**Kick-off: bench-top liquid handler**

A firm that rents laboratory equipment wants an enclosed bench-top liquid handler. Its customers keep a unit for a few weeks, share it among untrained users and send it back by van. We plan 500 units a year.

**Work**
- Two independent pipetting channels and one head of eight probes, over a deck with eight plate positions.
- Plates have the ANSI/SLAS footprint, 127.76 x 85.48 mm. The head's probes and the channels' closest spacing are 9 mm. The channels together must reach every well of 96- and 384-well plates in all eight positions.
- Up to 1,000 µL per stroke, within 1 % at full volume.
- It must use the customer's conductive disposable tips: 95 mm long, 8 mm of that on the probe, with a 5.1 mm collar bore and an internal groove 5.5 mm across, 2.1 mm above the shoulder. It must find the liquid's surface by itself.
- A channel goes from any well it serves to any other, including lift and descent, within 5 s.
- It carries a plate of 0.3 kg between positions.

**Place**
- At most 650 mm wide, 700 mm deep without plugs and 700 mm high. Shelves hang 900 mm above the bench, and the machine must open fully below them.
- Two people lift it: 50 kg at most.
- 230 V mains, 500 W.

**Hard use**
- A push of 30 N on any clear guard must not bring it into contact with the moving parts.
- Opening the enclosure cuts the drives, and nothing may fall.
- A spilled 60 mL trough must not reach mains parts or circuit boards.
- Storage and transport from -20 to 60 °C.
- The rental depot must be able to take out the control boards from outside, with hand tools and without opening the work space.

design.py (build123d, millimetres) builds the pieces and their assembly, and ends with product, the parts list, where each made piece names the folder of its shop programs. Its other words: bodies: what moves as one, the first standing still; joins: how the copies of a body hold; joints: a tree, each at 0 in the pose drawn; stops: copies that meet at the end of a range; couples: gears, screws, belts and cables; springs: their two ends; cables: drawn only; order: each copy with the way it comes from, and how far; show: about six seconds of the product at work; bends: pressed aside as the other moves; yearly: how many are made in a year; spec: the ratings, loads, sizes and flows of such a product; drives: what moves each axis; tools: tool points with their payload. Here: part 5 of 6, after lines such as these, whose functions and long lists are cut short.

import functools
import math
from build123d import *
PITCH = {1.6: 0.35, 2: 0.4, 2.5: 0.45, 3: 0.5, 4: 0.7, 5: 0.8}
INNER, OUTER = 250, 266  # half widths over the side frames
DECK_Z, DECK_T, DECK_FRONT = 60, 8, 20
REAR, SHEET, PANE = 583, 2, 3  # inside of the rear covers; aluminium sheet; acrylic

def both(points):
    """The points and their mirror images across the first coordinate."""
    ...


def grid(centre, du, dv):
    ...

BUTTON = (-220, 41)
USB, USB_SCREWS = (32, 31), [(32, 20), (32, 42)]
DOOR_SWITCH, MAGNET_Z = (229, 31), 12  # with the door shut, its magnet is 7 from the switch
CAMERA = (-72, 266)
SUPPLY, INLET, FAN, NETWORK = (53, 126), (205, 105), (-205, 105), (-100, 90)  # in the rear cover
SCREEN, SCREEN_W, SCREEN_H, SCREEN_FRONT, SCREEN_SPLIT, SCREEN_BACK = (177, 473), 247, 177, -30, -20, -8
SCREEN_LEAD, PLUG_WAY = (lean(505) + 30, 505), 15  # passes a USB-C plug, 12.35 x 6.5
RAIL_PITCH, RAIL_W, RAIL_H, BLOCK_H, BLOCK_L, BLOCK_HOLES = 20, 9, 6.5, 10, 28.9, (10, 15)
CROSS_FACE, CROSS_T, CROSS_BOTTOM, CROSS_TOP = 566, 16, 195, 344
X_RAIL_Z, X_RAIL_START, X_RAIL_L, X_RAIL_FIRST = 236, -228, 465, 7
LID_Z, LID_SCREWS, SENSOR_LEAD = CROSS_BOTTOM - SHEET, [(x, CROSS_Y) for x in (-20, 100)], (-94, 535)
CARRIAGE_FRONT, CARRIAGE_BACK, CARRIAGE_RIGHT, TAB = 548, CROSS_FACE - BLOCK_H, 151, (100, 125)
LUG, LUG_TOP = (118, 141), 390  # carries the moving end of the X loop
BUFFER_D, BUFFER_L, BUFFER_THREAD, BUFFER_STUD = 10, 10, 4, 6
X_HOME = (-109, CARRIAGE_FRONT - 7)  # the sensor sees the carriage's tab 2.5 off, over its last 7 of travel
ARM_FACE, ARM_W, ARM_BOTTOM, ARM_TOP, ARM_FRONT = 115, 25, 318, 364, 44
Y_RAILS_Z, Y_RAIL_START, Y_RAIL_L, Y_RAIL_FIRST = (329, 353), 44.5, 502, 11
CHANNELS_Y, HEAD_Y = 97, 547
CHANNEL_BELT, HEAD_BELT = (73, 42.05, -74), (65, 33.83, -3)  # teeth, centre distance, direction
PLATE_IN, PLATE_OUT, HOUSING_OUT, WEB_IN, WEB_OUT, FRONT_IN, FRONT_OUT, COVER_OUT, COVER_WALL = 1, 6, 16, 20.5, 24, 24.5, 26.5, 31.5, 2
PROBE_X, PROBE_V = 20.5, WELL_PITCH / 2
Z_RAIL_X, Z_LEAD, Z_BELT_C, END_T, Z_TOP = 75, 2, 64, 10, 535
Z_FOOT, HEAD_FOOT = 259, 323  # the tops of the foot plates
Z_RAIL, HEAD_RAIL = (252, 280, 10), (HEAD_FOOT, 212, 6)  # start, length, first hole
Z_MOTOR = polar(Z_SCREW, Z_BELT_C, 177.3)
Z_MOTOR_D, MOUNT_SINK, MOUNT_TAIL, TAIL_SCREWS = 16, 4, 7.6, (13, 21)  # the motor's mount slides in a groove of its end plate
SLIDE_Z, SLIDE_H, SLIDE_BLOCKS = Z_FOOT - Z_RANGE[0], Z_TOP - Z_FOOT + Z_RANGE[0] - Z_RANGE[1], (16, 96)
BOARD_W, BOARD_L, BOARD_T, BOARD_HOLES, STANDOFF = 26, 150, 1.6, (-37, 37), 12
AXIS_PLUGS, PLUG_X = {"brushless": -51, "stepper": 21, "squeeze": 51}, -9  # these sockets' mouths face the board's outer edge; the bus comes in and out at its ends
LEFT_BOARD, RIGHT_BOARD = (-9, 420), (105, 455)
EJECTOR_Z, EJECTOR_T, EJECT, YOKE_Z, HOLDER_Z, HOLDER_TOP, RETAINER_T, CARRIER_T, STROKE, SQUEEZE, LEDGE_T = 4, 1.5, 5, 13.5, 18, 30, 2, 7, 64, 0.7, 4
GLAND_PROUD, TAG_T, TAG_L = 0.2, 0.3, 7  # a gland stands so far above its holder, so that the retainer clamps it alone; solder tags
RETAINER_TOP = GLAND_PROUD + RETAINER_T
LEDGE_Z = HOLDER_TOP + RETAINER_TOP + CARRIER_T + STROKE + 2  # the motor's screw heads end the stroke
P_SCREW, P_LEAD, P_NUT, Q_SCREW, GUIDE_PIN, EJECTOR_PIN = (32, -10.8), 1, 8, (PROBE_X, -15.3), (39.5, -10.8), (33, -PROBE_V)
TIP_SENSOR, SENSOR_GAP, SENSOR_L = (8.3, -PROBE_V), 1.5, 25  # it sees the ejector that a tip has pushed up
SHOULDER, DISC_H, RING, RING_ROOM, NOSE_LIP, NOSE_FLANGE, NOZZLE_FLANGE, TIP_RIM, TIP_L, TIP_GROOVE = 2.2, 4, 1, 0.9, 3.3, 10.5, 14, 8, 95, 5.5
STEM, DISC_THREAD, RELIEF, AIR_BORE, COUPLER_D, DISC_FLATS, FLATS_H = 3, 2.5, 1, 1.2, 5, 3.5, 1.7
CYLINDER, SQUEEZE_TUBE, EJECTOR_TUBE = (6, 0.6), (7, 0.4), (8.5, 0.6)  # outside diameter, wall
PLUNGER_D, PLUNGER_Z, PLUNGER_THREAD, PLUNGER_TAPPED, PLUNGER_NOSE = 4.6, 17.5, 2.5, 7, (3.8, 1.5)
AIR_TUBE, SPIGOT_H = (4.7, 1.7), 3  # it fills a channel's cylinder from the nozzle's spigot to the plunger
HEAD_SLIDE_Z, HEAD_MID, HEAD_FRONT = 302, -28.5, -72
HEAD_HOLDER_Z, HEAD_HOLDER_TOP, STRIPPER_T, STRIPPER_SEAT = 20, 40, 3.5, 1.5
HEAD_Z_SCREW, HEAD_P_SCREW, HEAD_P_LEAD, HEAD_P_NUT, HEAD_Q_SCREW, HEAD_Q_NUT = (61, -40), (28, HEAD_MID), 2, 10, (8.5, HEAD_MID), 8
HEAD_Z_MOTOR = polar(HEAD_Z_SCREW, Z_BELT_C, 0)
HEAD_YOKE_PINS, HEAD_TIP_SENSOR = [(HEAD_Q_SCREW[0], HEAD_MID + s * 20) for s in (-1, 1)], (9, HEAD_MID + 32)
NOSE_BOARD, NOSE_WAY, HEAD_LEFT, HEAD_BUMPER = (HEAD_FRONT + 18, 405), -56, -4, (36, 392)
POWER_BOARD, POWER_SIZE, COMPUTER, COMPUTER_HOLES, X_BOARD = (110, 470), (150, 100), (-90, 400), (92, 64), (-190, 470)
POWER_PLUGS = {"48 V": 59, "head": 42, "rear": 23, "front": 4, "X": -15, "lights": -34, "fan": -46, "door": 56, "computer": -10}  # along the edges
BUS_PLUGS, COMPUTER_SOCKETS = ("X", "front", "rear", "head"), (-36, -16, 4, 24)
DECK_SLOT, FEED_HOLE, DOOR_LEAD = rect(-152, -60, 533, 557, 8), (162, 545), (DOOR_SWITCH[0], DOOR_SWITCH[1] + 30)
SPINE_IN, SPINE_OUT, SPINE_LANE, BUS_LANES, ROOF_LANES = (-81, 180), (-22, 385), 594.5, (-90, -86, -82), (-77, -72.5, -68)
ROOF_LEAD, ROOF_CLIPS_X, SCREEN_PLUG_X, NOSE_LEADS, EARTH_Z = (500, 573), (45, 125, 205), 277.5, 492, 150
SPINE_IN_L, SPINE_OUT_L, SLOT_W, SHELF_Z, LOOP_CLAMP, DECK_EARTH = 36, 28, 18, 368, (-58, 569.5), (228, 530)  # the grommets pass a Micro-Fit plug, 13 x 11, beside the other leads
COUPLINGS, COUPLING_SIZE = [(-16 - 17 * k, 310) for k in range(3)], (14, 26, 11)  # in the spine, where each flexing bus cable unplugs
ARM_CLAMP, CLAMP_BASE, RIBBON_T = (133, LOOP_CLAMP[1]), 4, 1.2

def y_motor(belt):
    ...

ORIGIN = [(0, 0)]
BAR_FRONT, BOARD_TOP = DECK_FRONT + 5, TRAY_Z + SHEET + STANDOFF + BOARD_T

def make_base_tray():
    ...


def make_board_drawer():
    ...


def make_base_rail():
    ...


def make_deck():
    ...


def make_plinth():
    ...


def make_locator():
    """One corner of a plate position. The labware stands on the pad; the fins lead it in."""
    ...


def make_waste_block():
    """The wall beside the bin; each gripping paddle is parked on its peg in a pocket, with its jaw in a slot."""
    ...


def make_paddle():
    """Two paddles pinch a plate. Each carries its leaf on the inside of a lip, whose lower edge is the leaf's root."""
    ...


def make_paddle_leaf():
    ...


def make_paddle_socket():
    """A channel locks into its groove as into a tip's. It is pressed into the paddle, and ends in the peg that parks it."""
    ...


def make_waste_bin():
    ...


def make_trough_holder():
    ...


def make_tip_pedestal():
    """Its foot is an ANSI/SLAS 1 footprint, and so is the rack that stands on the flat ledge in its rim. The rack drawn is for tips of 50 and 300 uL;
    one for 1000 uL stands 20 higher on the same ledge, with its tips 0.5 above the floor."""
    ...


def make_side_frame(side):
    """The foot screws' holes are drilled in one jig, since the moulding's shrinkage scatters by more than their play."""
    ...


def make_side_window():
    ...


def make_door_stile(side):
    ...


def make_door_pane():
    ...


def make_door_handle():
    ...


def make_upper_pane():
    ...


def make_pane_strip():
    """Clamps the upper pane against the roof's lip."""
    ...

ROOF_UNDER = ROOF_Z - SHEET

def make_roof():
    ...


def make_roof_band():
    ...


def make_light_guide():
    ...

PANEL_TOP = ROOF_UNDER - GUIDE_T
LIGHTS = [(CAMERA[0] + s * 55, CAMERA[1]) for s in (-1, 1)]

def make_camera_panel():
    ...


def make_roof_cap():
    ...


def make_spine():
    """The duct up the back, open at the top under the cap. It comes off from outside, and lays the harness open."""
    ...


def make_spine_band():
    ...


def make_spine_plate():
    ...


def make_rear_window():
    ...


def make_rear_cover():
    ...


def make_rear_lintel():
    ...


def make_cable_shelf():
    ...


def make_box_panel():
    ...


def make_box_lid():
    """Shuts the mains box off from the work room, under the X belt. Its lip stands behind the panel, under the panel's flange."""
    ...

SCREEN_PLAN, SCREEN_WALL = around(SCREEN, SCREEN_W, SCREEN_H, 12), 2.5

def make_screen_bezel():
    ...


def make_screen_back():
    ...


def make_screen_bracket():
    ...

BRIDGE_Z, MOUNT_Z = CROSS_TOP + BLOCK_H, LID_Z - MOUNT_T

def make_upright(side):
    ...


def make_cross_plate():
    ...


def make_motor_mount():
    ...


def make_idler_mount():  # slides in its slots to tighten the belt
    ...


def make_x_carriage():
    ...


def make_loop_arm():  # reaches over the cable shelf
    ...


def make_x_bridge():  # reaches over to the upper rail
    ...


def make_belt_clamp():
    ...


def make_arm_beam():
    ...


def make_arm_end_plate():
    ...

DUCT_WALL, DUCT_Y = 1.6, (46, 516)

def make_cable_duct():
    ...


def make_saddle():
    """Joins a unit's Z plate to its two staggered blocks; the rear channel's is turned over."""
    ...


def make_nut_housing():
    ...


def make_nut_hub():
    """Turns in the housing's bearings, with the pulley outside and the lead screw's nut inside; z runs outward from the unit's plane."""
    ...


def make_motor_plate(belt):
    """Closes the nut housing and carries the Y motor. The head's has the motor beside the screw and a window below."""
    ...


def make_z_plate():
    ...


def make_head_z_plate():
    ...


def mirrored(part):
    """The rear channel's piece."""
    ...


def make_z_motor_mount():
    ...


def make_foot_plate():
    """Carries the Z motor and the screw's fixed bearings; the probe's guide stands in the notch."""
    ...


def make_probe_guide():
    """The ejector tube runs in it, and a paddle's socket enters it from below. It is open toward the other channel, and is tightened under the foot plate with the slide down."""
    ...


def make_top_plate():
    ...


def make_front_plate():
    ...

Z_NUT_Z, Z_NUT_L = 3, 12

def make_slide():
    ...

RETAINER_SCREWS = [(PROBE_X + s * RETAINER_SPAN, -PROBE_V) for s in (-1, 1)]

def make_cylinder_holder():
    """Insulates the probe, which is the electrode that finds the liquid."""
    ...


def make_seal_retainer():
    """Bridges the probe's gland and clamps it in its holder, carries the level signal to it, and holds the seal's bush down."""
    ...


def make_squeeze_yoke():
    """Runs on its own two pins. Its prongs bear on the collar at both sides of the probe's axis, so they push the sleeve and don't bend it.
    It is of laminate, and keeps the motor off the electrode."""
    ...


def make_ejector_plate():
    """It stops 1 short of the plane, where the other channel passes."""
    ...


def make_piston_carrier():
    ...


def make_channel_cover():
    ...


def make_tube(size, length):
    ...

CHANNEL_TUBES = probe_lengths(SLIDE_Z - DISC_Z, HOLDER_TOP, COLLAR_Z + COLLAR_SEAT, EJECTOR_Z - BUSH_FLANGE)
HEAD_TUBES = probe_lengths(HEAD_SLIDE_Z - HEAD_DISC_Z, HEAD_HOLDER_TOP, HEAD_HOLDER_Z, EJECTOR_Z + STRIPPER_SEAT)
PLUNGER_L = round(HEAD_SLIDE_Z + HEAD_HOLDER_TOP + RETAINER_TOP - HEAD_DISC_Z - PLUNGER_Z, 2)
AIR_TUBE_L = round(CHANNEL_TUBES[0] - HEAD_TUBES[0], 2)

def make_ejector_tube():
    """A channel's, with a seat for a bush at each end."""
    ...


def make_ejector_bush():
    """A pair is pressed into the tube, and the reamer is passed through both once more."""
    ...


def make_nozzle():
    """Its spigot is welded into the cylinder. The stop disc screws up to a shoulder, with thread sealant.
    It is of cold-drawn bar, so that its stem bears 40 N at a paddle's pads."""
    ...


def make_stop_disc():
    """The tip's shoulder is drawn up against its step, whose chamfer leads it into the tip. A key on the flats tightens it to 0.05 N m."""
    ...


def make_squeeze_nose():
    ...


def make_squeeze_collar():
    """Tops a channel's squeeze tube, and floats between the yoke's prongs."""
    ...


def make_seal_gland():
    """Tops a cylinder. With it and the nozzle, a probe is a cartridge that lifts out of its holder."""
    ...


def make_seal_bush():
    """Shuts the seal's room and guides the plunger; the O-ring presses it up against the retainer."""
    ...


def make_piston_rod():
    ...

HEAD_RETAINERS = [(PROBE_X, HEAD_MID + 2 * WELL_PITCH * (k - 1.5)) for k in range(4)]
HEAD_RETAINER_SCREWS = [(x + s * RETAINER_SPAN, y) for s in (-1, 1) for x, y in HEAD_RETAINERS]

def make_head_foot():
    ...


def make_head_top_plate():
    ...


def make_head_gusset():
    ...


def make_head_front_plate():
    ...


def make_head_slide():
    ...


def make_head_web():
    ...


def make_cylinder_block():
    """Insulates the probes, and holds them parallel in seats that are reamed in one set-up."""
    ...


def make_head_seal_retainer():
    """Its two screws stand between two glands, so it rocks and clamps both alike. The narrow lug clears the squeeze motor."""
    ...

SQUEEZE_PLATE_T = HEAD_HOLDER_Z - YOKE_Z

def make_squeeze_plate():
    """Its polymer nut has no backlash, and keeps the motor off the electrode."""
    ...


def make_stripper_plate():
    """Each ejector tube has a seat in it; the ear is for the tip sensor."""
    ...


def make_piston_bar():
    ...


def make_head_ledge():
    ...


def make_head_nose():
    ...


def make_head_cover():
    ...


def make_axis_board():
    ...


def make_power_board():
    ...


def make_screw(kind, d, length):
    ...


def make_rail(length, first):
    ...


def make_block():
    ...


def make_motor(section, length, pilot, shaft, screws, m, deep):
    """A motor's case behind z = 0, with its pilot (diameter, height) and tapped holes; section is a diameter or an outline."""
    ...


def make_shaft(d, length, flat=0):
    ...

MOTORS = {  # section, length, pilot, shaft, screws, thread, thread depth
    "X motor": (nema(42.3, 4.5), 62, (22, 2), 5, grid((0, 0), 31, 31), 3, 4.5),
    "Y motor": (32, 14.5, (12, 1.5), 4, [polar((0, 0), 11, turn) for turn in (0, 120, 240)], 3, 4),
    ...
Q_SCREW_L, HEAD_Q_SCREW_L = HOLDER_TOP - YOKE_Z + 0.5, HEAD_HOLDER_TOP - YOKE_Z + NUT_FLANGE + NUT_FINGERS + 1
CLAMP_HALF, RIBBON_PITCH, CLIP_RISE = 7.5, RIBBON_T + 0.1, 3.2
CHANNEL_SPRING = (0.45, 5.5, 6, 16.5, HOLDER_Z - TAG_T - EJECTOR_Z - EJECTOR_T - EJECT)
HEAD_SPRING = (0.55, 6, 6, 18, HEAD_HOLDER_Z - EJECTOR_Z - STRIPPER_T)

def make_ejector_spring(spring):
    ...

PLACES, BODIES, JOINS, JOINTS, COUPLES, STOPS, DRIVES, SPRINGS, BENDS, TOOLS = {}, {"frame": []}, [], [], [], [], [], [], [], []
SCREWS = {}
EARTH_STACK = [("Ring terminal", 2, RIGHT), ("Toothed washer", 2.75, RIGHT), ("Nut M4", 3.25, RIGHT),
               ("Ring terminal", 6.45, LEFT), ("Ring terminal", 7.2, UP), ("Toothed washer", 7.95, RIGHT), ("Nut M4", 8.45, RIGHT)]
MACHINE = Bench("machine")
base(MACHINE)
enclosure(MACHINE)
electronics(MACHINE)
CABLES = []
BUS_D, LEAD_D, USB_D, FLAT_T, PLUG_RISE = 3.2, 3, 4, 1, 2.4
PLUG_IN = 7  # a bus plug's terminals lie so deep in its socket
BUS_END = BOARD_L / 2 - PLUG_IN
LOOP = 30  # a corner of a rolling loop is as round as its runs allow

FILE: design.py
def cable(d, *legs, finish="black rubber"):
    """A cable along straight runs with round bends; a leg is (body, corner, corner, ...), and a corner (x, y, z) or (x, y, z, radius)."""
    corners = [(leg[0], Vector(p[:3])) for leg in legs for p in leg[1:]]
    radii = [p[3] if len(p) > 3 else 3.3 * d for leg in legs for p in leg[1:]]
    runs = [b - a for (_, a), (_, b) in zip(corners, corners[1:])]
    ways = [run.normalized() for run in runs]
    wants = [0, *(r * math.tan(math.radians(a.get_angle(b)) / 2) for r, a, b in zip(radii[1:], ways, ways[1:])), 0]
    room = [min(1, run.length / max(a + b, 1e-6)) for run, a, b in zip(runs, wants, wants[1:])]
    through = [(*corners[0], ways[0])]
    for k in range(1, len(runs)):
        (body, corner), reach = corners[k], wants[k] * min(room[k - 1:k + 1])
        through += [(body, corner - ways[k - 1] * reach, ways[k - 1]), (body, corner + ways[k] * reach, ways[k])]
    through.append((*corners[-1], ways[-1]))
    kept = [p for p, following in zip(through, through[1:]) if (p[1] - following[1]).length > 0.5] + through[-1:]
    CABLES.append({"d": d, "finish": finish, "through": [[body, [round(c, 2) for c in p], [round(c, 3) for c in way]] for body, p, way in kept]})


LOW = BOARD_TOP + PLUG_RISE


def from_power_board(plug, lane, x):
    """From a socket at the power board's rear edge, along under the deck to below its slot."""
    start, deep = POWER_BOARD[0] + POWER_PLUGS[plug], PLUG_IN if plug in BUS_PLUGS else 0
    return [(start, POWER_BOARD[1] + POWER_SIZE[1] / 2 - deep, LOW), (start, lane, LOW), (x, lane, LOW)]


def into_spine(x, lane):
    return [(x, lane, 110), (x, 566, 150), (x, 566, SPINE_IN[1]), (x, SPINE_LANE, SPINE_IN[1])]

def base_cables():
    terminals = SUPPLY[0] + 104
    lug, supply_lug, deck_lug = [REAR - level - 1.65 for piece, level, _ in EARTH_STACK if piece == "Ring terminal"]
    for k, finish in enumerate(("brown plastic", "blue plastic")):
        z = INLET[1] - 4 + 10 * k
        cable(2.6, ("frame", (INLET[0], REAR - 30, z), (INLET[0], 540, z), (terminals, 540, z), (terminals, REAR - 30, z)), finish=finish)
    cable(2.6, ("frame", (INLET[0], REAR - 30, 122), (INLET[0], 540, 122), (232, 540, EARTH_Z), (232, lug, EARTH_Z), (INLET[0] + 17, lug, EARTH_Z)), finish="green plastic")
    cable(2.6, ("frame", (INLET[0] - 17, supply_lug, EARTH_Z), (178, supply_lug, EARTH_Z), (178, 540, EARTH_Z), (terminals, 540, 123), (terminals, REAR - 30, 123)), finish="green plastic")
    y, z = DECK_EARTH[1], DECK_Z + 2.15
    cable(2.6, ("frame", (INLET[0], deck_lug, EARTH_Z + 17), (INLET[0], deck_lug, 177), (200, y, 177), (200, y, z), (DECK_EARTH[0] - 17, y, z)), finish="green plastic")
    x = POWER_BOARD[0] + POWER_PLUGS["48 V"]
    cable(4.5, ("frame", (terminals, REAR - 30, 86), (terminals, 536, 86), (FEED_HOLE[0], 536, 70), (*FEED_HOLE, 42), (x, FEED_HOLE[1], LOW + 1), (x, POWER_BOARD[1] + POWER_SIZE[1] / 2, LOW + 1)))
    cable(LEAD_D, ("frame", *from_power_board("fan", 537, -144), (-144, 537, 95), (-160, 570, 105), (FAN[0] + 30, 570, 105)))
    door = POWER_BOARD[0] + POWER_PLUGS["door"]
    cable(LEAD_D, ("frame", (DOOR_SWITCH[0], DOOR_SWITCH[1] + 3, 72), (*DOOR_LEAD, 72), (*DOOR_LEAD, LOW), (door, 380, LOW), (door, POWER_BOARD[1] - POWER_SIZE[1] / 2, LOW)))

    mouth, motor, sensor = X_BOARD[0] + PLUG_X, X_BOARD[1] + AXIS_PLUGS["stepper"], X_BOARD[1] + AXIS_PLUGS["squeeze"]
    cable(BUS_D, ("frame", *from_power_board("X", 532, 5), (5, 338, LOW), (X_BOARD[0], 338, LOW), (X_BOARD[0], X_BOARD[1] - BUS_END, LOW)))
    cable(4, ("frame", (mouth, motor, LOW), (mouth - 15, motor, LOW), (mouth - 15, 556, LOW + 8), (-137, 548, LOW + 8), (-137, 548, MOUNT_Z - 62)))
    over, y = CROSS_BOTTOM + 13, X_HOME[1] - 3
    cable(2, ("frame", (mouth, sensor, LOW), (mouth - 8, sensor, LOW), (mouth - 8, 541, LOW + 14), (SENSOR_LEAD[0], SENSOR_LEAD[1], LOW + 14), (*SENSOR_LEAD, over),
              (X_HOME[0] + 4.5, y, over), (X_HOME[0] + 4.5, y, CROSS_BOTTOM + 6)))

    back, front = COMPUTER[1] + 37, COMPUTER[1] - 34
    sockets = [COMPUTER[0] + x + 7.5 for x in COMPUTER_SOCKETS]
    y = POWER_BOARD[1] + POWER_PLUGS["computer"]
    cable(4, ("frame", (POWER_BOARD[0] - POWER_SIZE[0] / 2, y, LOW), (-15, y, LOW + 8), (-15, front - 14, LOW + 2), (-70, front - 14, LOW + 2), (-70, front, LOW + 2)))
    cable(LEAD_D, ("frame", (BUTTON[0], 30, BUTTON[1]), (BUTTON[0], 60, BUTTON[1]), (-110, 330, LOW + 2), (-110, front, LOW + 2)))
    cable(USB_D, ("frame", (-INNER, *USB), (-215, *USB), (-160, 90, 33), (-160, back + 16, 33), (sockets[1], back + 16, 33), (sockets[1], back, 33)))
    for x, socket in ((NETWORK[0] - 5, sockets[0]), (NETWORK[0] + 4, sockets[1])):
        cable(USB_D, ("frame", (x, REAR - 28, NETWORK[1]), (x, 541, NETWORK[1]), (x, 541, 35), (socket, 480, 27), (socket, back, 27)))
    return sockets[2:], back


def roof_cables(sockets, back):
    def up_the_spine(x, lane):
        return [*into_spine(x, lane), (x, SPINE_LANE, 592), (x, 552, 592)]

    lights, camera, display = ROOF_LANES
    cable(USB_D, ("frame", (sockets[0], back, 30), (sockets[0], 480, 30), (camera, 548, 36), *up_the_spine(camera, 548), (CAMERA[0], 320, 586), (CAMERA[0], CAMERA[1] + 18, 586)))
    (y, z), (across, slot), clipped = SCREEN_LEAD, ROOF_LEAD, ROOF_UNDER - CLIP_RISE
    cable(USB_D, ("frame", (sockets[1], back, 30), (sockets[1], 480, 30), (display, 548, 36), *up_the_spine(display, 548), (display, across, clipped), (220, across, clipped),
                  (238, across, slot), (256, across, slot), (256, 170, 575), (256, 76, 575), (256, 75, 543), (254.5, y + 3, z - 1),
                  (SCREEN_PLUG_X, y, z - 1), (SCREEN_PLUG_X, SCREEN_FRONT + SCREEN_WALL + 7, z)))
    (left, middle), (right, _), z = *LIGHTS, PANEL_TOP + 2
    cable(LEAD_D, ("frame", *from_power_board("lights", 540, lights), *up_the_spine(lights, 540), (left, 450, z), (left, middle + 150, z)))
    cable(LEAD_D, ("frame", (left, middle - 150, z), (left, middle - 162, z), (right, middle - 162, z), (right, middle - 150, z)))


def bus_cable(name, k, plug):
    """From the power board to its coupling in the spine, and on to a unit's right board at y = plug. The three lie one on the other, and their loops roll one inside the other."""
    x, duct, y = RIGHT_BOARD[0], ARM_FACE + ARM_W + 8.3, LOOP_CLAMP[1]
    first, last = [RIBBON_PITCH * (n + 0.5) for n in (2 - k, k)]  # the heights in a stack, with the head's lowest or highest
    rise, lane, out, spine = BUS_LANES[k], 544 + 3.5 * k, SPINE_OUT[0] + 4 * (1 - k), REAR + SHEET + COUPLING_SIZE[2] / 2
    (across, level), half, under = COUPLINGS[k], COUPLING_SIZE[1] / 2, spine - RIBBON_PITCH * k
    shelf, held, fold = SHELF_Z + SHEET + first, LUG_TOP + SHEET + CLAMP_BASE + last, first - 122
    drop, floor, over, turn = 549 + first, ARM_BOTTOM + DUCT_WALL + last, ARM_TOP + 1.5 + first, plug - 36 if name != "head" else 330
    cable(RIBBON_T, ("frame", *from_power_board(name, lane, rise), *into_spine(rise, lane)[:-1], (rise, under, SPINE_IN[1]), (rise, under, 205), (across, under, level - 35),
                     (across, spine, level - half - 8), (across, spine, level - half)))
    cable(RIBBON_T, ("frame", (across, spine, level + half), (across, spine, level + half + 10), (out, spine, SPINE_OUT[1] - 18), (out, spine, SPINE_OUT[1]),
                     (out, y, SPINE_OUT[1]), (LOOP_CLAMP[0] + 10, y, shelf + CLAMP_BASE), (LOOP_CLAMP[0] - 7, y, shelf + CLAMP_BASE), (LOOP_CLAMP[0] - 20, y, shelf), (fold, y, shelf, LOOP)),
          ("arm", (fold, y, held, LOOP), (duct, y, held), (duct, drop, held), (duct, drop, 368 + last), (duct, 537 + first, 368 + last), (duct, 537 + first, floor), (duct, turn, floor, LOOP)),
          (f"{name} carriage", (duct, turn, over, LOOP), (duct, plug, over), (x, plug, over), (x, plug, RIGHT_BOARD[1] - BUS_END)))


def unit_cables(name, k, plane, flip):
    """The leads on a unit are flat, with several cores. Each runs along its board's outer edge, and turns into its socket."""
    carriage, slide, head = f"{name} carriage", f"{name} slide", name == "head"

    def local(body, *corners):
        return body, *[(x, plane - flip * v, *rest) for x, v, *rest in corners]

    x, v, z = RIGHT_BOARD[0], PLATE_OUT + STANDOFF - PLUG_RISE, RIGHT_BOARD[1]
    bus_cable(name, k, plane - flip * v)
    motor = y_motor(HEAD_BELT if head else CHANNEL_BELT)
    for n in (0, 1):  # the windings' lead and the encoder's
        lane, edge, socket = 9.5 + 1.2 * n, x + BOARD_W / 2 + 1 + 1.2 * n, z + flip * AXIS_PLUGS["brushless"] + 3 * n
        start = [(motor[0], lane, motor[1] - 16), (motor[0], lane, 274), (87, lane, 274)] if head else [(motor[0] - 16, lane, motor[1]), (87, lane, motor[1])]
        cable(FLAT_T, local(carriage, *start, (87, lane, 369), (edge, lane, 378), (edge, v, 392), (edge, v, socket), (x - PLUG_X, v, socket)))

    top = z + BUS_END
    if head:
        u, middle, level = HEAD_LEFT - STANDOFF + PLUG_RISE, -NOSE_BOARD[0], NOSE_BOARD[1]

        def into(plug, n):
            socket, edge, lane = level + AXIS_PLUGS[plug], middle + BOARD_W / 2 - 0.5, u + 1.5 * n + 3
            return [(lane, 63.5 - 2 * n, NOSE_LEADS - 4), (lane, edge, NOSE_LEADS - 14), (lane, edge, socket + 14), (u, edge, socket), (u, middle - PLUG_X, socket)]

        cable(RIBBON_T, local(carriage, (x, v, top), (x, v, 548), (x, 63, 548), (x, 63, NOSE_LEADS + 3), (u, middle, NOSE_LEADS + 3), (u, middle, level + BUS_END)))
        end = Z_TOP + END_T - MOUNT_SINK - 62
        for n in (0, 3):
            start = (HEAD_Z_MOTOR[0], -HEAD_Z_MOTOR[1] - n)
            cable(FLAT_T, local(carriage, (*start, end), (*start, end - 9), (95, 63.5 - 2 * n, end - 9), (60, 63.5 - 2 * n, NOSE_LEADS - 4), *into("brushless", n)))
        q_x, q_v, q_top = HEAD_Q_SCREW[0], -HEAD_MID, HEAD_SLIDE_Z + HEAD_HOLDER_TOP + 48
        starts = {"stepper": [(HEAD_P_SCREW[0] - 13.9, 39, 465), (5, 39, 465)], "squeeze": [(q_x, q_v, q_top), (q_x, q_v, 400), (5, q_v, 410), (5, q_v, 462), (5, 37.8, 462)]}
        for n, (plug, start) in enumerate(starts.items(), 1):
            fold, rise = 381.2 - 1.2 * n, 57.8 + 1.2 * n
            cable(FLAT_T, local(slide, *start, (*start[-1][:2], fold, LOOP)), local(carriage, (5, rise, fold, LOOP), (5, rise, NOSE_LEADS - 4), *into(plug, n)))
        sensor, deck = HEAD_TIP_SENSOR, HEAD_SLIDE_Z + HEAD_HOLDER_TOP + RETAINER_TOP
        tags = [(x, y + math.copysign(TAG_L - 0.8, y - HEAD_MID)) for x, y in HEAD_RETAINER_SCREWS[:len(HEAD_RETAINERS)]]
        sensor_top, sides = HEAD_SLIDE_Z + EJECTOR_Z + STRIPPER_T + EJECT + SENSOR_GAP + SENSOR_L, [(q_x, q_v + s * 8) for s in (-1, 1, 1, -1, -1)]
    else:
        u, lane, level = LEFT_BOARD[0], FRONT_IN - STANDOFF + PLUG_RISE, LEFT_BOARD[1]
        edge, board_top = u - BOARD_W / 2 + 0.5, level + BOARD_L / 2

        def into(plug, n, side):
            socket = level + flip * AXIS_PLUGS[plug]
            return [(edge, lane + 1.5 * n + 3, socket + side * 14), (edge, lane, socket), (u + PLUG_X, lane, socket)]

        cable(RIBBON_T, local(carriage, (x, v, top), (x, v, 551), (72, 22.4, 551), (30, 22.4, 551), (u, 20, 513), (u, lane, board_top + 8), (u, lane, level + BUS_END)))
        end = Z_FOOT - END_T + MOUNT_SINK + 62
        for n in (0, 3):
            start = (Z_MOTOR[0], -Z_MOTOR[1] + n)
            cable(FLAT_T, local(carriage, (*start, end), (*start, end + 6), (edge, lane + 1.5 * n + 3, end + 20), *into("brushless", n, -1)))
        q_x, q_v, q_top = Q_SCREW[0], -Q_SCREW[1], SLIDE_Z + HOLDER_TOP + 37
        starts = {"stepper": [(P_SCREW[0] - 10, 4, 428), (2.2, 4, 428)], "squeeze": [(q_x, q_v, q_top), (q_x, q_v, 384), (14, q_v, 394), (14, q_v, 412), (14, 4, 424), (3.4, 4, 424)]}
        for n, (plug, start) in enumerate(starts.items(), 1):
            fold, rise, over = 361.2 - 1.2 * n, -16.6 - 1.2 * n, board_top + 4 + 1.2 * n
            cable(FLAT_T, local(slide, *start, (*start[-1][:2], fold, LOOP)), local(carriage, (rise, 4, fold, LOOP), (rise, 4, over), (edge, lane + 1.5 * n + 3, over), *into(plug, n, 1)))
        sensor, deck, tags = TIP_SENSOR, SLIDE_Z + HOLDER_TOP + RETAINER_TOP, [(RETAINER_SCREWS[0][0], 0.8 - PROBE_V - TAG_L)]
        guard, above = SLIDE_Z + HOLDER_Z - TAG_T - FLAT_T / 2, SLIDE_Z + LEDGE_Z + LEDGE_T + 4  # the guard's lead goes round the piston motor
        cable(FLAT_T, local(slide, (EJECTOR_PIN[0] + TAG_L - 0.8, PROBE_V, guard), (45.3, PROBE_V, guard), (45.3, PROBE_V, above), (45.3, 22.4, above), (14, 22.4, above),
                            (11, q_v + 4, above - 6), (11, q_v + 4, q_top - 2), (q_x - 6, q_v + 4, q_top - 2)))
        sensor_top, sides = SLIDE_Z + EJECTOR_Z + EJECTOR_T + EJECT + SENSOR_GAP + SENSOR_L, [(q_x - 6, q_v + s * 2) for s in (-1, 1)]
    for n, ((x, v, z), side) in enumerate(zip([(sensor[0], -sensor[1], sensor_top), *[(x - 0.3, -y, deck + TAG_T) for x, y in tags]], sides)):
        level = q_top - 4 - 1.2 * n
        cable(FLAT_T, local(slide, (x, v, z), (x, v, z + 6), (min(x, 9), v, level - 6), (min(x, 9), v, level), (*side, level)))


roof_cables(*base_cables())
unit_cables("front", 0, CHANNELS_Y, 1)
unit_cables("rear", 1, CHANNELS_Y, -1)
unit_cables("head", 2, HEAD_Y, 1)


# ======================================================================================================== Pieces

ALU, ALU_SHEET, STAINLESS, BRASS = "aluminium 6061-T6", "aluminium 5052-H32", "stainless steel 304", "brass C360"
PHENOLIC, BROWN, ACETAL, HARD_STAINLESS = "phenolic laminate", "#6b4326 plastic", "acetal (POM)", "stainless spring steel 301"
LIGHT, DARK, BRIGHT = "#d0d0d0 paint", "#4a4b4c paint", "stainless steel"
DARK_ALU, BLACK_ALU, COPPER = "#434445 anodised aluminium", "#262626 anodised aluminium", "#b9773f anodised aluminium"
GREY_PLASTIC, BLACK_PLASTIC, YELLOW = "#515355 plastic", "#333333 plastic", "#e6be28 plastic"

BLACK_SCREWS = ("ISO10642 M4x16", "ISO7380 M4x8", "ISO7380 M4x12")

GUIDE = "profile rail and carriage miniature 9, standard, 1.86 kN"
X_MOTOR_NAME = "NEMA 17 stepper motor 42 x 48 with encoder, D shaft 5, 2 A, 0.55 N m"
Y_MOTOR_NAME = "flat brushless motor 32 mm with index encoder, 24 V 1 A, 30 mNm"
Z_MOTOR_NAME = "brushless planetary gear motor 16 mm, 4.4:1, with index encoder, 24 V 1 A, 40 mNm"
P_MOTOR_NAME = "NEMA 8 lead screw stepper motor with encoder and anti-backlash nut, 3.5 x 1, 0.5 A"
HEAD_P_MOTOR_NAME = "NEMA 11 lead screw stepper motor with encoder and anti-backlash nut, 5 x 2, 1 A"
Q_MOTOR_NAME = "spindle gear motor 12 x 10 with encoder, ball thrust bearing for 150 N and M3 screw shaft, 24 V 0.1 A, 25 mNm, 240 rpm"
HEAD_Q_MOTOR_NAME = "planetary gear motor 16 mm with encoder, thrust bearing, lead screw 4 x 0.7 and anti-backlash nut, 24 V 0.3 A, 0.2 N m, 170 rpm"
Y_SCREW_NAME = "lead screw 8 x 12, PTFE coated, with anti-backlash nuts M12 x 1"
Z_SCREW_NAME = "lead screw 6 x 2 with machined ends and anti-backlash nut M10 x 1"
IDLER_NAME = "timing idler GT2, 20 teeth, on two ball bearings, bore 5"
BALANCER_NAME = "constant-force sash balancer 9 N, channel and shoe with 3 N friction brake"  # the door weighs 18 N
BUTTON_NAME = "lit touch button 16 mm, 5 V"


def made(name, material, finish, **more):
    return {"folder": name.lower().replace(" ", "_"), "material": material, "finish": finish, **more}


def bought(name, material, finish, grams, **more):
    return {"bought": name, "material": material, "finish": finish, "grams": round(grams, 2), **more}


def thread(male, d, start, end, pitch=None):
    return {"male": male, "d": d, "pitch": pitch or PITCH[d], "from": list(start), "to": list(end)}


def tapped_in(points, m, face, depth):
    return [thread(False, m, (*p, face), (*p, face + depth)) for p in points]


def carrier_thread(nut_at, nut):
    return [thread(False, nut, (*nut_at, 0), (*nut_at, CARRIER_T), 1)]


def motor_threads(name):
    screws, m, deep = MOTORS[name][4:]
    return tapped_in(screws, m, 0, -deep)


def copies(piece, shape):
    return [place * shape for place in PLACES[piece]]


def screw_copies(piece):
    kind, size = SCREWS[piece].split()
    d, length = map(float, size.lstrip("M").split("x"))
    return copies(piece, make_screw(kind, d, length))


PIECES = {
    "Base rail": made("Base rail", ALU, DARK_ALU),
    "Deck": made("Deck", ALU, DARK_ALU),
    "Waste block": made("Waste block", ALU, DARK_ALU),
    "Paddle": made("Paddle", ALU, DARK_ALU),
    "Paddle socket": made("Paddle socket", STAINLESS, BRIGHT),
    "Door handle": made("Door handle", ALU, "aluminium"),
    "Cross plate": made("Cross plate", ALU, DARK_ALU),
    "Motor mount": made("Motor mount", ALU, DARK_ALU),
    "Idler mount": made("Idler mount", ALU, DARK_ALU),
    "X carriage": made("X carriage", ALU, "aluminium"),
    "X bridge": made("X bridge", ALU, DARK_ALU),
    "Arm beam": made("Arm beam", ALU, "#77706a anodised aluminium"),
    "Saddle": made("Saddle", ALU, COPPER),
    "Nut housing": made("Nut housing", ALU, DARK_ALU),
    "Nut hub": made("Nut hub", ALU, "aluminium"),
    "Z plate": made("Z plate", ALU, COPPER),
    "Head Z plate": made("Head Z plate", ALU, COPPER),
    "Foot plate": made("Foot plate", ALU, DARK_ALU),
    "Top plate": made("Top plate", ALU, DARK_ALU),
    "Slide": made("Slide", ALU, DARK_ALU),
    "Head foot": made("Head foot", ALU, DARK_ALU),
    "Head top plate": made("Head top plate", ALU, DARK_ALU),
    "Head slide": made("Head slide", ALU, DARK_ALU),
    "Head web": made("Head web", ALU, DARK_ALU),
    "Head ledge": made("Head ledge", ALU, DARK_ALU),
    "Cable duct": made("Cable duct", "aluminium 6063-T6", "aluminium"),
    "Left upright": made("Left upright", ALU, DARK_ALU),
    "Left stile": made("Left stile", ALU, LIGHT),
    "Left side frame": made("Left side frame", "ABS", LIGHT),
    "Right upright": made("Right upright", ALU, DARK_ALU),
    "Right stile": made("Right stile", ALU, LIGHT),
    "Right side frame": made("Right side frame", "ABS", LIGHT),
    "Roof": made("Roof", ALU_SHEET, LIGHT, inside=DARK),
    "Camera panel": made("Camera panel", ALU_SHEET, DARK),
    "Spine plate": made("Spine plate", ALU_SHEET, DARK),
    "Rear cover": made("Rear cover", ALU_SHEET, LIGHT, inside=DARK),
    "Rear lintel": made("Rear lintel", ALU_SHEET, LIGHT, inside=DARK),
    "Cable shelf": made("Cable shelf", ALU_SHEET, DARK),
    "Box panel": made("Box panel", ALU_SHEET, DARK),
    "Box lid": made("Box lid", ALU_SHEET, DARK),
    "Board drawer": made("Board drawer", ALU_SHEET, LIGHT),
    "Trough holder": made("Trough holder", ALU_SHEET, DARK),
    "Front plate": made("Front plate", ALU_SHEET, DARK),
    "Head front plate": made("Head front plate", ALU_SHEET, DARK),
    "Base tray": made("Base tray", "steel DC01", DARK),
    "Screen bracket": made("Screen bracket", "steel DC01", DARK),
    "Belt clamp": made("Belt clamp", STAINLESS, BRIGHT),
    "Loop arm": made("Loop arm", STAINLESS, BRIGHT),
    "Z motor mount": made("Z motor mount", STAINLESS, BRIGHT),
    "Seal retainer": made("Seal retainer", STAINLESS, BRIGHT),
    "Head seal retainer": made("Head seal retainer", STAINLESS, BRIGHT),
    "Arm end plate": made("Arm end plate", STAINLESS, BRIGHT),
    "Head gusset": made("Head gusset", STAINLESS, BRIGHT),
    "Ejector plate": made("Ejector plate", STAINLESS, "blackened steel"),
    "Stripper plate": made("Stripper plate", BRASS, "#262626 paint"),
    "Motor plate": made("Motor plate", STAINLESS, BRIGHT),
    "Head motor plate": made("Head motor plate", STAINLESS, BRIGHT),
    "Side window": made("Side window", "acrylic", "clear"),
    "Door pane": made("Door pane", "acrylic", "clear"),
    "Upper pane": made("Upper pane", "acrylic", "clear"),
    "Rear window": made("Rear window", "acrylic", "clear"),
    "Roof band": made("Roof band", "acrylic", YELLOW),
    "Light guide": made("Light guide", "acrylic", YELLOW),
    "Spine band": made("Spine band", "acrylic", YELLOW),
    "Plinth": made("Plinth", "ABS", GREY_PLASTIC),
    "Roof cap": made("Roof cap", "ABS", GREY_PLASTIC),
    "Spine": made("Spine", "ABS", GREY_PLASTIC),
    "Screen bezel": made("Screen bezel", "ABS", GREY_PLASTIC),
    "Screen back": made("Screen back", "ABS", GREY_PLASTIC),
    "Channel cover": made("Channel cover", "ABS", GREY_PLASTIC),
    "Head nose": made("Head nose", "ABS", GREY_PLASTIC),
    "Head cover": made("Head cover", "ABS", GREY_PLASTIC),
    "Tip pedestal": made("Tip pedestal", "ABS", BLACK_PLASTIC),
    "Waste bin": made("Waste bin", "PP", BLACK_PLASTIC),
    "Locator": made("Locator", "acetal (POM)", YELLOW),
    "Cylinder holder": made("Cylinder holder", PHENOLIC, BROWN),
    "Squeeze yoke": made("Squeeze yoke", PHENOLIC, BROWN),
    "Piston carrier": made("Piston carrier", BRASS, "brass", threads=carrier_thread(P_SCREW, P_NUT)),
    "Cylinder block": made("Cylinder block", PHENOLIC, BROWN),
    "Squeeze plate": made("Squeeze plate", BRASS, "brass", threads=[thread(False, HEAD_Q_NUT, (*HEAD_Q_SCREW, 0), (*HEAD_Q_SCREW, SQUEEZE_PLATE_T), 1)]),
    "Piston bar": made("Piston bar", BRASS, "brass", threads=carrier_thread(HEAD_P_SCREW, HEAD_P_NUT)),
    "Nozzle": made("Nozzle", HARD_STAINLESS, BRIGHT, threads=[thread(True, DISC_THREAD, (0, 0, 0.2), (0, 0, DISC_H - RELIEF))]),
    "Stop disc": made("Stop disc", STAINLESS, BRIGHT, threads=[thread(False, DISC_THREAD, (0, 0, 0), (0, 0, DISC_H))]),
    "Squeeze nose": made("Squeeze nose", STAINLESS, BRIGHT),
    "Squeeze collar": made("Squeeze collar", STAINLESS, BRIGHT),
    "Seal gland": made("Seal gland", STAINLESS, BRIGHT),
    "Channel cylinder": made("Channel cylinder", STAINLESS, BRIGHT),
    "Channel squeeze tube": made("Channel squeeze tube", STAINLESS, BRIGHT),
    "Channel ejector tube": made("Channel ejector tube", STAINLESS, "blackened steel"),
    "Piston rod": made("Piston rod", STAINLESS, "ground steel", threads=tapped_in(ORIGIN, PLUNGER_THREAD, PLUNGER_L, -PLUNGER_TAPPED)),
    "Air tube": made("Air tube", STAINLESS, BRIGHT),
    "Seal bush": made("Seal bush", ACETAL, BLACK_PLASTIC),
    "Ejector bush": made("Ejector bush", ACETAL, BLACK_PLASTIC),
    "Probe guide": made("Probe guide", ACETAL, BLACK_PLASTIC),
    "Paddle leaf": made("Paddle leaf", HARD_STAINLESS, BRIGHT, flexible=True),
    "Pane strip": made("Pane strip", ALU_SHEET, DARK),
    "Channel ejector spring": made("Channel ejector spring", STAINLESS, BRIGHT),
    "Head cylinder": made("Head cylinder", STAINLESS, BRIGHT),
    "Head squeeze tube": made("Head squeeze tube", STAINLESS, BRIGHT),
    "Head ejector tube": made("Head ejector tube", STAINLESS, "blackened steel"),
    "Head ejector spring": made("Head ejector spring", STAINLESS, BRIGHT),
    "Rear Z plate": made("Rear Z plate", ALU, COPPER),
    "Rear foot plate": made("Rear foot plate", ALU, DARK_ALU),
    "Rear top plate": made("Rear top plate", ALU, DARK_ALU),
    "Rear slide": made("Rear slide", ALU, DARK_ALU),
    "Rear cylinder holder": made("Rear cylinder holder", PHENOLIC, BROWN),
    "Rear squeeze yoke": made("Rear squeeze yoke", PHENOLIC, BROWN),
    "Rear ejector plate": made("Rear ejector plate", STAINLESS, "blackened steel"),
    "Rear piston carrier": made("Rear piston carrier", BRASS, "brass", threads=carrier_thread((P_SCREW[0], -P_SCREW[1]), P_NUT)),
    "Rear channel cover": made("Rear channel cover", "ABS", GREY_PLASTIC),
    "Axis board": made("Axis board", "FR4", "green"),
    "Power board": made("Power board", "FR4", "green"),
    "X rail": bought(GUIDE, "bearing steel", "ground steel", 0.38 * X_RAIL_L),
    "Y rail": bought(GUIDE, "bearing steel", "ground steel", 0.38 * Y_RAIL_L),
    "Z rail": bought(GUIDE, "bearing steel", "ground steel", 0.38 * Z_RAIL[1]),
    "Head Z rail": bought(GUIDE, "bearing steel", "ground steel", 0.38 * HEAD_RAIL[1]),
    "X block": bought(GUIDE, "bearing steel", "ground steel", 16, threads=tapped_in(grid((0, 0), *BLOCK_HOLES), 3, BLOCK_H, -3)),
    "Y block": bought(GUIDE, "bearing steel", "#8a3030 plastic", 16, threads=tapped_in(grid((0, 0), *BLOCK_HOLES), 3, BLOCK_H, -3)),
    "Z block": bought(GUIDE, "bearing steel", "ground steel", 16, threads=tapped_in(grid((0, 0), *BLOCK_HOLES), 3, BLOCK_H, -3)),
    "X motor": bought(X_MOTOR_NAME, "steel", "black paint", 400, threads=motor_threads("X motor")),
    "X motor shaft": bought(X_MOTOR_NAME, "stainless steel 303", "ground steel", 6),
    "Y motor": bought(Y_MOTOR_NAME, "steel", "black paint", 48, threads=motor_threads("Y motor")),
    "Y motor shaft": bought(Y_MOTOR_NAME, "stainless steel 303", "ground steel", 3),
    "Z motor": bought(Z_MOTOR_NAME, "steel", "stainless steel", 62, threads=motor_threads("Z motor")),
    "Z motor shaft": bought(Z_MOTOR_NAME, "stainless steel 303", "ground steel", 3),
    "Piston motor": bought(P_MOTOR_NAME, "steel", "black paint", 62, threads=motor_threads("Piston motor")),
    "Piston motor screw": bought(P_MOTOR_NAME, "stainless steel 303", "ground steel", 6),
    "Head piston motor": bought(HEAD_P_MOTOR_NAME, "steel", "black paint", 190, threads=motor_threads("Head piston motor")),
    "Head piston motor screw": bought(HEAD_P_MOTOR_NAME, "stainless steel 303", "ground steel", 13),
    "Squeeze motor": bought(Q_MOTOR_NAME, "steel", "stainless steel", 16, threads=motor_threads("Squeeze motor")),
    "Squeeze motor screw": bought(Q_MOTOR_NAME, "stainless steel 303", "ground steel", 1, threads=[thread(True, 3, (0, 0, 2), (0, 0, Q_SCREW_L))]),
    "Head squeeze motor": bought(HEAD_Q_MOTOR_NAME, "steel", "stainless steel", 45, threads=motor_threads("Head squeeze motor")),
    "Head squeeze motor screw": bought(HEAD_Q_MOTOR_NAME, "stainless steel 303", "ground steel", 2.5),
    "Head squeeze nut": bought(HEAD_Q_MOTOR_NAME, ACETAL, BLACK_PLASTIC, 0.6, threads=[thread(True, HEAD_Q_NUT, (0, 0, 0), (0, 0, SQUEEZE_PLATE_T), 1)]),
    "Guide ring": bought("slit PTFE guide ring for a bore of 4.8, 3 wide", "PTFE", "white plastic", 0.04, flexible=True),
    "Piston nut": bought(P_MOTOR_NAME, "acetal (POM)", BLACK_PLASTIC, 0.6, threads=[thread(True, P_NUT, (0, 0, 0), (0, 0, CARRIER_T), 1)]),
    "Head piston nut": bought(HEAD_P_MOTOR_NAME, "acetal (POM)", BLACK_PLASTIC, 0.9, threads=[thread(True, HEAD_P_NUT, (0, 0, 0), (0, 0, CARRIER_T), 1)]),
    "Y screw": bought(Y_SCREW_NAME, "stainless steel 303", "blackened steel", 170, threads=tapped_in(ORIGIN, 4, 0, 12) + tapped_in(ORIGIN, 4, CARRIAGE_FRONT - ARM_FRONT, -12)),
    "Y nut": bought(Y_SCREW_NAME, "acetal (POM)", BLACK_PLASTIC, 1, threads=[thread(True, 12, (0, 0, -8.5), (0, 0, 0), 1)]),
    "Z screw": bought(Z_SCREW_NAME, "stainless steel 303", "rolled steel", 55),
    "Head Z screw": bought(Z_SCREW_NAME, "stainless steel 303", "rolled steel", 43),
    "Z nut": bought(Z_SCREW_NAME, "acetal (POM)", BLACK_PLASTIC, 1, threads=[thread(True, 10, (0, 0, 0), (0, 0, Z_NUT_L), 1)]),
    "Small pulley": bought("timing pulley GT2, 16 teeth, 4 mm belt, bore 4", "aluminium", BLACK_ALU, 3, threads=[thread(False, 3, (2, 0, 2.65), (6.75, 0, 2.65))]),
    "Open pulley": bought("timing pulley GT2, 16 teeth, one flange, 4 mm belt, bore 4", "aluminium", BLACK_ALU, 3, threads=[thread(False, 3, (2, 0, 2.65), (6.75, 0, 2.65))]),
    "Nut pulley": bought("timing pulley GT2, 44 teeth, one flange, 4 mm belt, bore 16", "aluminium", BLACK_ALU, 8),
    "X pulley": bought("timing pulley GT2, 20 teeth, 6 mm belt, bore 5", "aluminium", "aluminium", 6, threads=[thread(False, 3, (2.5, 0, 3.8), (8, 0, 3.8))]),
    "Idler sleeve": bought(IDLER_NAME, "bearing steel", "ground steel", 3),
    "Idler wheel": bought(IDLER_NAME, "aluminium", "aluminium", 5),
    "X belt": bought("timing belt round-tooth 2 mm, 6 wide, endless, 792 long", "rubber", "black rubber", 5.7, flexible=True),
    "Y belt": bought("timing belt round-tooth 2 mm, 4 wide, endless, 146 long", "rubber", "black rubber", 0.7, flexible=True),
    "Head Y belt": bought("timing belt round-tooth 2 mm, 4 wide, endless, 130 long", "rubber", "black rubber", 0.6, flexible=True),
    "Z belt": bought("timing belt round-tooth 2 mm, 4 wide, endless, 160 long", "rubber", "black rubber", 0.8, flexible=True),
    "Bearing 6801 outer ring": {"bought": "BEARING 6801"},
    "Bearing 6801 inner ring": {"bought": "BEARING 6801"},
    "Bearing F684 outer ring": bought("flanged ball bearing F684, 4 x 9 x 4", "bearing steel", "ground steel", 0.7),
    "Bearing F684 inner ring": bought("flanged ball bearing F684, 4 x 9 x 4", "bearing steel", "ground steel", 0.3),
    "Circlip": bought("shaft circlip DIN 471 12 x 1", "spring steel", "black steel", 0.5, flexible=True),
    "Piston O-ring": {"bought": "ORING 4.5x1.2", "material": "rubber FKM"},
    "Coupler O-ring": {"bought": "ORING 3x1", "material": "rubber FKM"},
    "Spread O-ring": bought("O-ring 3 x 1, 70 Shore A, drawn spread", "rubber FKM", "black rubber", 0.02),
    "Guide pin": bought("hardened and ground shaft 3 h6 x 85", "bearing steel", "ground steel", 4.7),
    "Dowel 3x6": {"bought": "ISO2338 3x6"},
    "Dowel 3x10": {"bought": "ISO2338 3x10"},
    "Dowel 3x16": {"bought": "ISO2338 3x16"},
    "Dowel 4x16": {"bought": "ISO2338 4x16"},
    "Dowel 4x20": {"bought": "ISO2338 4x20"},
    "Dowel 4x24": {"bought": "ISO2338 4x24"},
    "Dowel 6x20": {"bought": "ISO2338 6x20", "finish": BRIGHT},
    "Rivet": {"bought": "RIVET 2x2.6", "finish": "aluminium"},
    "Tip sensor": bought("inductive proximity sensor 4 x 25, all metals to 2.5 mm, 24 V, NPN", "stainless steel 303", BRIGHT, 2),
    "Solder tag": bought("solder tag M2", "brass, tinned", "tin", 0.04),
    "Guard tag": bought("solder tag M3", "brass, tinned", "tin", 0.07),
    "Weld stud": bought("weld stud M3 x 10, ISO 13918 PT, aluminium AlMg3", ALU_SHEET, "aluminium", 0.2, threads=[thread(True, 3, (0, 0, 2), (0, 0, 10))]),
    "Bus coupling": bought("Micro-Fit 3.0 wire-to-wire plug and receptacle, 2 x 4, 5 A, in a self-adhesive holder", "PA6 V0", BLACK_PLASTIC, 4),
    "Shoulder screw": bought("shoulder screw 4 x 14, M3", "stainless steel 303", BRIGHT, 2.6, threads=[thread(True, 3, (0, 0, 0), (0, 0, -6))]),
    "Head shoulder screw": bought("shoulder screw 4 x 16, M3", "stainless steel 303", BRIGHT, 3, threads=[thread(True, 3, (0, 0, 0), (0, 0, -6))]),
    "Bumper": {"bought": "FOOT 8x2"},
    "Grip pad": {"bought": "FOOT 8x2"},
    "Y buffer": bought("rubber buffer sleeve 8 x 15 x 12.5", "rubber", "black rubber", 2),
    "X buffer": bought("polyurethane buffer 10 x 10, 90 Shore A, stud M4 x 6", "TPU", "black rubber", 2, threads=[thread(True, BUFFER_THREAD, (0, 0, 0), (0, 0, -BUFFER_STUD))]),
    "Home sensor": bought("reflective optical home sensor 24 V, NPN, side looking, 1 to 4 mm", "PBT", BLACK_PLASTIC, 3),
    "Standoff M3x12": bought("male-female hexagon standoff M3 x 12 + 3", "brass", "nickel", 2, threads=[thread(True, 3, (0, 0, 0), (0, 0, -3)), *tapped_in(ORIGIN, 3, STANDOFF, -7)]),
    "Clinch standoff M3x3": {"bought": "STANDOFF M3x3"},
    "Clinch standoff M3x14": {"bought": "STANDOFF M3x14"},
    "Clinch standoff M3x16": {"bought": "STANDOFF M3x16"},
    "Clinch nut M3": {"bought": "CLINCH M3"},
    "Clinch nut M4": {"bought": "CLINCH M4"},
    "Nut M3": {"bought": "ISO4032 M3"},
    "Spine grommet": bought("slit oval rubber grommet for a slot 36 x 18, 2 mm panel", "rubber", "black rubber", 1.3),
    "Shelf grommet": bought("slit oval rubber grommet for a slot 28 x 18, 4 mm panel", "rubber", "black rubber", 1.2),
    "Lid grommet": bought("rubber grommet for a hole of 6, 2 mm panel", "rubber", "black rubber", 0.2),
    "Lead seal": bought("neutral-curing silicone sealant, round a lead of 3 in a hole of 5.5", "rubber", "black rubber", 0.2),
    "Spill dam": bought("self-adhesive sealing strip 3 x 6", "rubber EPDM", "black rubber", 10),
    "Cable clamp": bought("flat cable clamp, 10 wide, with M3 insert", "PA6", BLACK_PLASTIC, 1.5, threads=tapped_in(ORIGIN, 3, 0, CLAMP_BASE - 0.4)),
    "Cable clip": bought("self-adhesive cable clip, 4 mm", "PA6", BLACK_PLASTIC, 0.4),
    "Nut M4": {"bought": "ISO4032 M4"},
    "Ring terminal": bought("crimp ring terminal M4, 0.5-1.5 mm2", "copper, tinned", "tin", 0.64),
    "Toothed washer": bought("serrated tooth lock washer M4, DIN 6798 A, 4.3 x 8 x 0.5", "zinc steel", "zinc steel", 0.14),
    "Rubber foot": bought("rubber foot 20 x 6 with steel washer, M4, 15 kg", "rubber", "black rubber", 3),
    "Power button": bought(BUTTON_NAME, "stainless steel 304", "#d5ecd8 plastic", 16, threads=[thread(True, 16, (0, 0, 0), (0, 0, -15), 1)]),
    "Button nut": bought("panel nut M16 x 1", "brass", "nickel", 2, threads=[thread(False, 16, (0, 0, 0), (0, 0, 3), 1)]),
    "USB socket": bought("twin USB-A panel socket with lead", "PBT", BLACK_PLASTIC, 20, threads=tapped_in([(0, -11), (0, 11)], 3, 0, 6)),

    "Network socket": bought("RJ45 and USB-A panel socket with leads", "PBT", BLACK_PLASTIC, 30, threads=tapped_in(both([(20, 0)]), 3, 0, -5)),
    "Mains inlet": bought("IEC appliance inlet C14 with two-pole switch and 6.3 A fuse, 250 V, rear mounted, with insulating boot", "PA6 V0", BLACK_PLASTIC, 40, threads=tapped_in(both([(20, 0)]), 3, 0, -5)),
    "Power supply": bought("enclosed power supply 100-240 V to 48 V 500 W with terminal cover, 225 x 124 x 41", "aluminium", "aluminium", 1400, threads=tapped_in(grid((0, 0), 150, 50), 4, 0, 5)),
    "Fan": bought("axial fan 60 x 60 x 25, 24 V 2 W, 38 m3/h", "PBT", BLACK_PLASTIC, 60),
    "Computer": bought("single-board computer 100 x 72, 5 V 7 W, with CAN, GPIO, Ethernet and USB", "FR4", "green", 150),
    "Camera": bought("USB board camera with wide-angle lens, 5 V 1 W", "FR4", BLACK_PLASTIC, 20),
    "Light strip": bought("LED light bar 24 V 4 W, 300 long", "aluminium", "white plastic", 30),
    "Display": bought("touch display 8.9 inch, 5 V 5 W, USB-C", "glass", "#585858 glossy plastic", 330),
    "Door switch": bought("reed safety door switch, two contacts, 24 V 0.5 A, shuts at 12 mm", "PBT", BLACK_PLASTIC, 12),
    "Door magnet": {"bought": "MAGNET 10x3"},
    "Balancer": bought(BALANCER_NAME, "aluminium", "aluminium", 55),
    "Balancer shoe": bought(BALANCER_NAME, "stainless steel 304", BRIGHT, 8),
    "Microplate": bought("microplate, 96 wells, ANSI/SLAS", "PS", "clear", 45, prop=True),
    "Trough": bought("reagent trough 60 mL", "PP", "#c3ccd6 plastic", 14, prop=True),
    "Tip rack": bought("tip rack frame, empty", "PP", "#a8a8a8 plastic", 35, prop=True),
    "Tip": bought("conductive pipette tip 1000 uL", "PP", BLACK_PLASTIC, 0.9, prop=True),
    **{piece: {"bought": standard, **({"finish": "black steel"} if standard in BLACK_SCREWS else {})} for piece, standard in SCREWS.items()},
}

if __name__ == "__main__":
    assembly = Compound(children=[
        *copies("Base rail", make_base_rail()),  # Base rail
        *copies("Deck", make_deck()),  # Deck
        *copies("Waste block", make_waste_block()),  # Waste block
        *copies("Paddle", make_paddle()),  # Paddle
        *copies("Paddle socket", make_paddle_socket()),  # Paddle socket
        *copies("Door handle", make_door_handle()),  # Door handle
        *copies("Cross plate", make_cross_plate()),  # Cross plate
        *copies("Motor mount", make_motor_mount()),  # Motor mount
        *copies("Idler mount", make_idler_mount()),  # Idler mount
        *copies("X carriage", make_x_carriage()),  # X carriage
        *copies("X bridge", make_x_bridge()),  # X bridge
        *copies("Arm beam", make_arm_beam()),  # Arm beam
        *copies("Saddle", make_saddle()),  # Saddle
        *copies("Nut housing", make_nut_housing()),  # Nut housing
        *copies("Nut hub", make_nut_hub()),  # Nut hub
        *copies("Z plate", make_z_plate()),  # Z plate
        *copies("Head Z plate", make_head_z_plate()),  # Head Z plate
        *copies("Foot plate", make_foot_plate()),  # Foot plate
        *copies("Top plate", make_top_plate()),  # Top plate
        *copies("Slide", make_slide()),  # Slide
        *copies("Head foot", make_head_foot()),  # Head foot
        *copies("Head top plate", make_head_top_plate()),  # Head top plate
        *copies("Head slide", make_head_slide()),  # Head slide
        *copies("Head web", make_head_web()),  # Head web
        *copies("Head ledge", make_head_ledge()),  # Head ledge
        *copies("Cable duct", make_cable_duct()),  # Cable duct
        *copies("Left upright", make_upright(-1)),  # Left upright
        *copies("Left stile", make_door_stile(-1)),  # Left stile
        *copies("Left side frame", make_side_frame(-1)),  # Left side frame
        *copies("Right upright", make_upright(1)),  # Right upright
        *copies("Right stile", make_door_stile(1)),  # Right stile
        *copies("Right side frame", make_side_frame(1)),  # Right side frame
        *copies("Roof", make_roof()),  # Roof
        *copies("Camera panel", make_camera_panel()),  # Camera panel
        *copies("Spine plate", make_spine_plate()),  # Spine plate
        *copies("Rear cover", make_rear_cover()),  # Rear cover
        *copies("Rear lintel", make_rear_lintel()),  # Rear lintel
        *copies("Cable shelf", make_cable_shelf()),  # Cable shelf
        *copies("Box panel", make_box_panel()),  # Box panel
        *copies("Box lid", make_box_lid()),  # Box lid
        *copies("Board drawer", make_board_drawer()),  # Board drawer
        *copies("Trough holder", make_trough_holder()),  # Trough holder
        *copies("Front plate", make_front_plate()),  # Front plate
        *copies("Head front plate", make_head_front_plate()),  # Head front plate
        *copies("Base tray", make_base_tray()),  # Base tray
        *copies("Screen bracket", make_screen_bracket()),  # Screen bracket
        *copies("Belt clamp", make_belt_clamp()),  # Belt clamp
        *copies("Loop arm", make_loop_arm()),  # Loop arm
        *copies("Z motor mount", make_z_motor_mount()),  # Z motor mount
        *copies("Seal retainer", make_seal_retainer()),  # Seal retainer
        *copies("Head seal retainer", make_head_seal_retainer()),  # Head seal retainer
        *copies("Arm end plate", make_arm_end_plate()),  # Arm end plate
        *copies("Head gusset", make_head_gusset()),  # Head gusset
        *copies("Ejector plate", make_ejector_plate()),  # Ejector plate
        *copies("Stripper plate", make_stripper_plate()),  # Stripper plate
        *copies("Motor plate", make_motor_plate(CHANNEL_BELT)),  # Motor plate
        *copies("Head motor plate", make_motor_plate(HEAD_BELT)),  # Head motor plate
        *copies("Side window", make_side_window()),  # Side window
        *copies("Door pane", make_door_pane()),  # Door pane
        *copies("Upper pane", make_upper_pane()),  # Upper pane
        *copies("Rear window", make_rear_window()),  # Rear window
        *copies("Roof band", make_roof_band()),  # Roof band
        *copies("Light guide", make_light_guide()),  # Light guide
        *copies("Spine band", make_spine_band()),  # Spine band
        *copies("Plinth", make_plinth()),  # Plinth
        *copies("Roof cap", make_roof_cap()),  # Roof cap
        *copies("Spine", make_spine()),  # Spine
        *copies("Screen bezel", make_screen_bezel()),  # Screen bezel
        *copies("Screen back", make_screen_back()),  # Screen back
        *copies("Channel cover", make_channel_cover()),  # Channel cover
        *copies("Head nose", make_head_nose()),  # Head nose
        *copies("Head cover", make_head_cover()),  # Head cover
        *copies("Tip pedestal", make_tip_pedestal()),  # Tip pedestal
        *copies("Waste bin", make_waste_bin()),  # Waste bin
        *copies("Locator", make_locator()),  # Locator
        *copies("Cylinder holder", make_cylinder_holder()),  # Cylinder holder
        *copies("Squeeze yoke", make_squeeze_yoke()),  # Squeeze yoke
        *copies("Piston carrier", make_piston_carrier()),  # Piston carrier
        *copies("Cylinder block", make_cylinder_block()),  # Cylinder block
        *copies("Squeeze plate", make_squeeze_plate()),  # Squeeze plate
        *copies("Piston bar", make_piston_bar()),  # Piston bar
        *copies("Nozzle", make_nozzle()),  # Nozzle
        *copies("Stop disc", make_stop_disc()),  # Stop disc
        *copies("Squeeze nose", make_squeeze_nose()),  # Squeeze nose
        *copies("Squeeze collar", make_squeeze_collar()),  # Squeeze collar
        *copies("Seal gland", make_seal_gland()),  # Seal gland
        *copies("Channel cylinder", make_tube(CYLINDER, CHANNEL_TUBES[0])),  # Channel cylinder
        *copies("Channel squeeze tube", make_tube(SQUEEZE_TUBE, CHANNEL_TUBES[1])),  # Channel squeeze tube
        *copies("Channel ejector tube", make_ejector_tube()),  # Channel ejector tube
        *copies("Piston rod", make_piston_rod()),  # Piston rod
        *copies("Air tube", make_tube(AIR_TUBE, AIR_TUBE_L)),  # Air tube
        *copies("Seal bush", make_seal_bush()),  # Seal bush
        *copies("Ejector bush", make_ejector_bush()),  # Ejector bush
        *copies("Probe guide", make_probe_guide()),  # Probe guide
        *copies("Paddle leaf", make_paddle_leaf()),  # Paddle leaf
        *copies("Pane strip", make_pane_strip()),  # Pane strip
        *copies("Channel ejector spring", make_ejector_spring(CHANNEL_SPRING)),  # Channel ejector spring
        *copies("Head cylinder", make_tube(CYLINDER, HEAD_TUBES[0])),  # Head cylinder
        *copies("Head squeeze tube", make_tube(SQUEEZE_TUBE, HEAD_TUBES[1])),  # Head squeeze tube
        *copies("Head ejector tube", make_tube(EJECTOR_TUBE, HEAD_TUBES[2])),  # Head ejector tube
        *copies("Head ejector spring", make_ejector_spring(HEAD_SPRING)),  # Head ejector spring
        *copies("Rear Z plate", mirrored(make_z_plate())),  # Rear Z plate
        *copies("Rear foot plate", mirrored(make_foot_plate())),  # Rear foot plate
        *copies("Rear top plate", mirrored(make_top_plate())),  # Rear top plate
        *copies("Rear slide", mirrored(make_slide())),  # Rear slide
        *copies("Rear cylinder holder", mirrored(make_cylinder_holder())),  # Rear cylinder holder
        *copies("Rear squeeze yoke", mirrored(make_squeeze_yoke())),  # Rear squeeze yoke
        *copies("Rear ejector plate", mirrored(make_ejector_plate())),  # Rear ejector plate
        *copies("Rear piston carrier", mirrored(make_piston_carrier())),  # Rear piston carrier
        *copies("Rear channel cover", mirrored(make_channel_cover())),  # Rear channel cover
        *copies("Axis board", make_axis_board()),  # Axis board
        *copies("Power board", make_power_board()),  # Power board
        *copies("X rail", make_rail(X_RAIL_L, X_RAIL_FIRST)),  # X rail
        *copies("Y rail", make_rail(Y_RAIL_L, Y_RAIL_FIRST)),  # Y rail
        *copies("Z rail", make_rail(*Z_RAIL[1:])),  # Z rail
        *copies("Head Z rail", make_rail(*HEAD_RAIL[1:])),  # Head Z rail
        *copies("X block", make_block()),  # X block
        *copies("Y block", make_block()),  # Y block
        *copies("Z block", make_block()),  # Z block
        *copies("X motor", make_motor(*MOTORS["X motor"])),  # X motor
        *copies("X motor shaft", make_shaft(5, 24, 18)),  # X motor shaft
        *copies("Y motor", make_motor(*MOTORS["Y motor"])),  # Y motor
        *copies("Y motor shaft", make_shaft(4, 13.5, 11.5)),  # Y motor shaft
        *copies("Z motor", make_motor(*MOTORS["Z motor"])),  # Z motor
        *copies("Z motor shaft", make_shaft(4, 16, 11.5)),  # Z motor shaft
        *copies("Piston motor", make_motor(*MOTORS["Piston motor"])),  # Piston motor
        *copies("Piston motor screw", make_shaft(3.5, LEDGE_Z + LEDGE_T - HOLDER_TOP - RETAINER_TOP - 0.5)),  # Piston motor screw
        *copies("Head piston motor", make_motor(*MOTORS["Head piston motor"])),  # Head piston motor
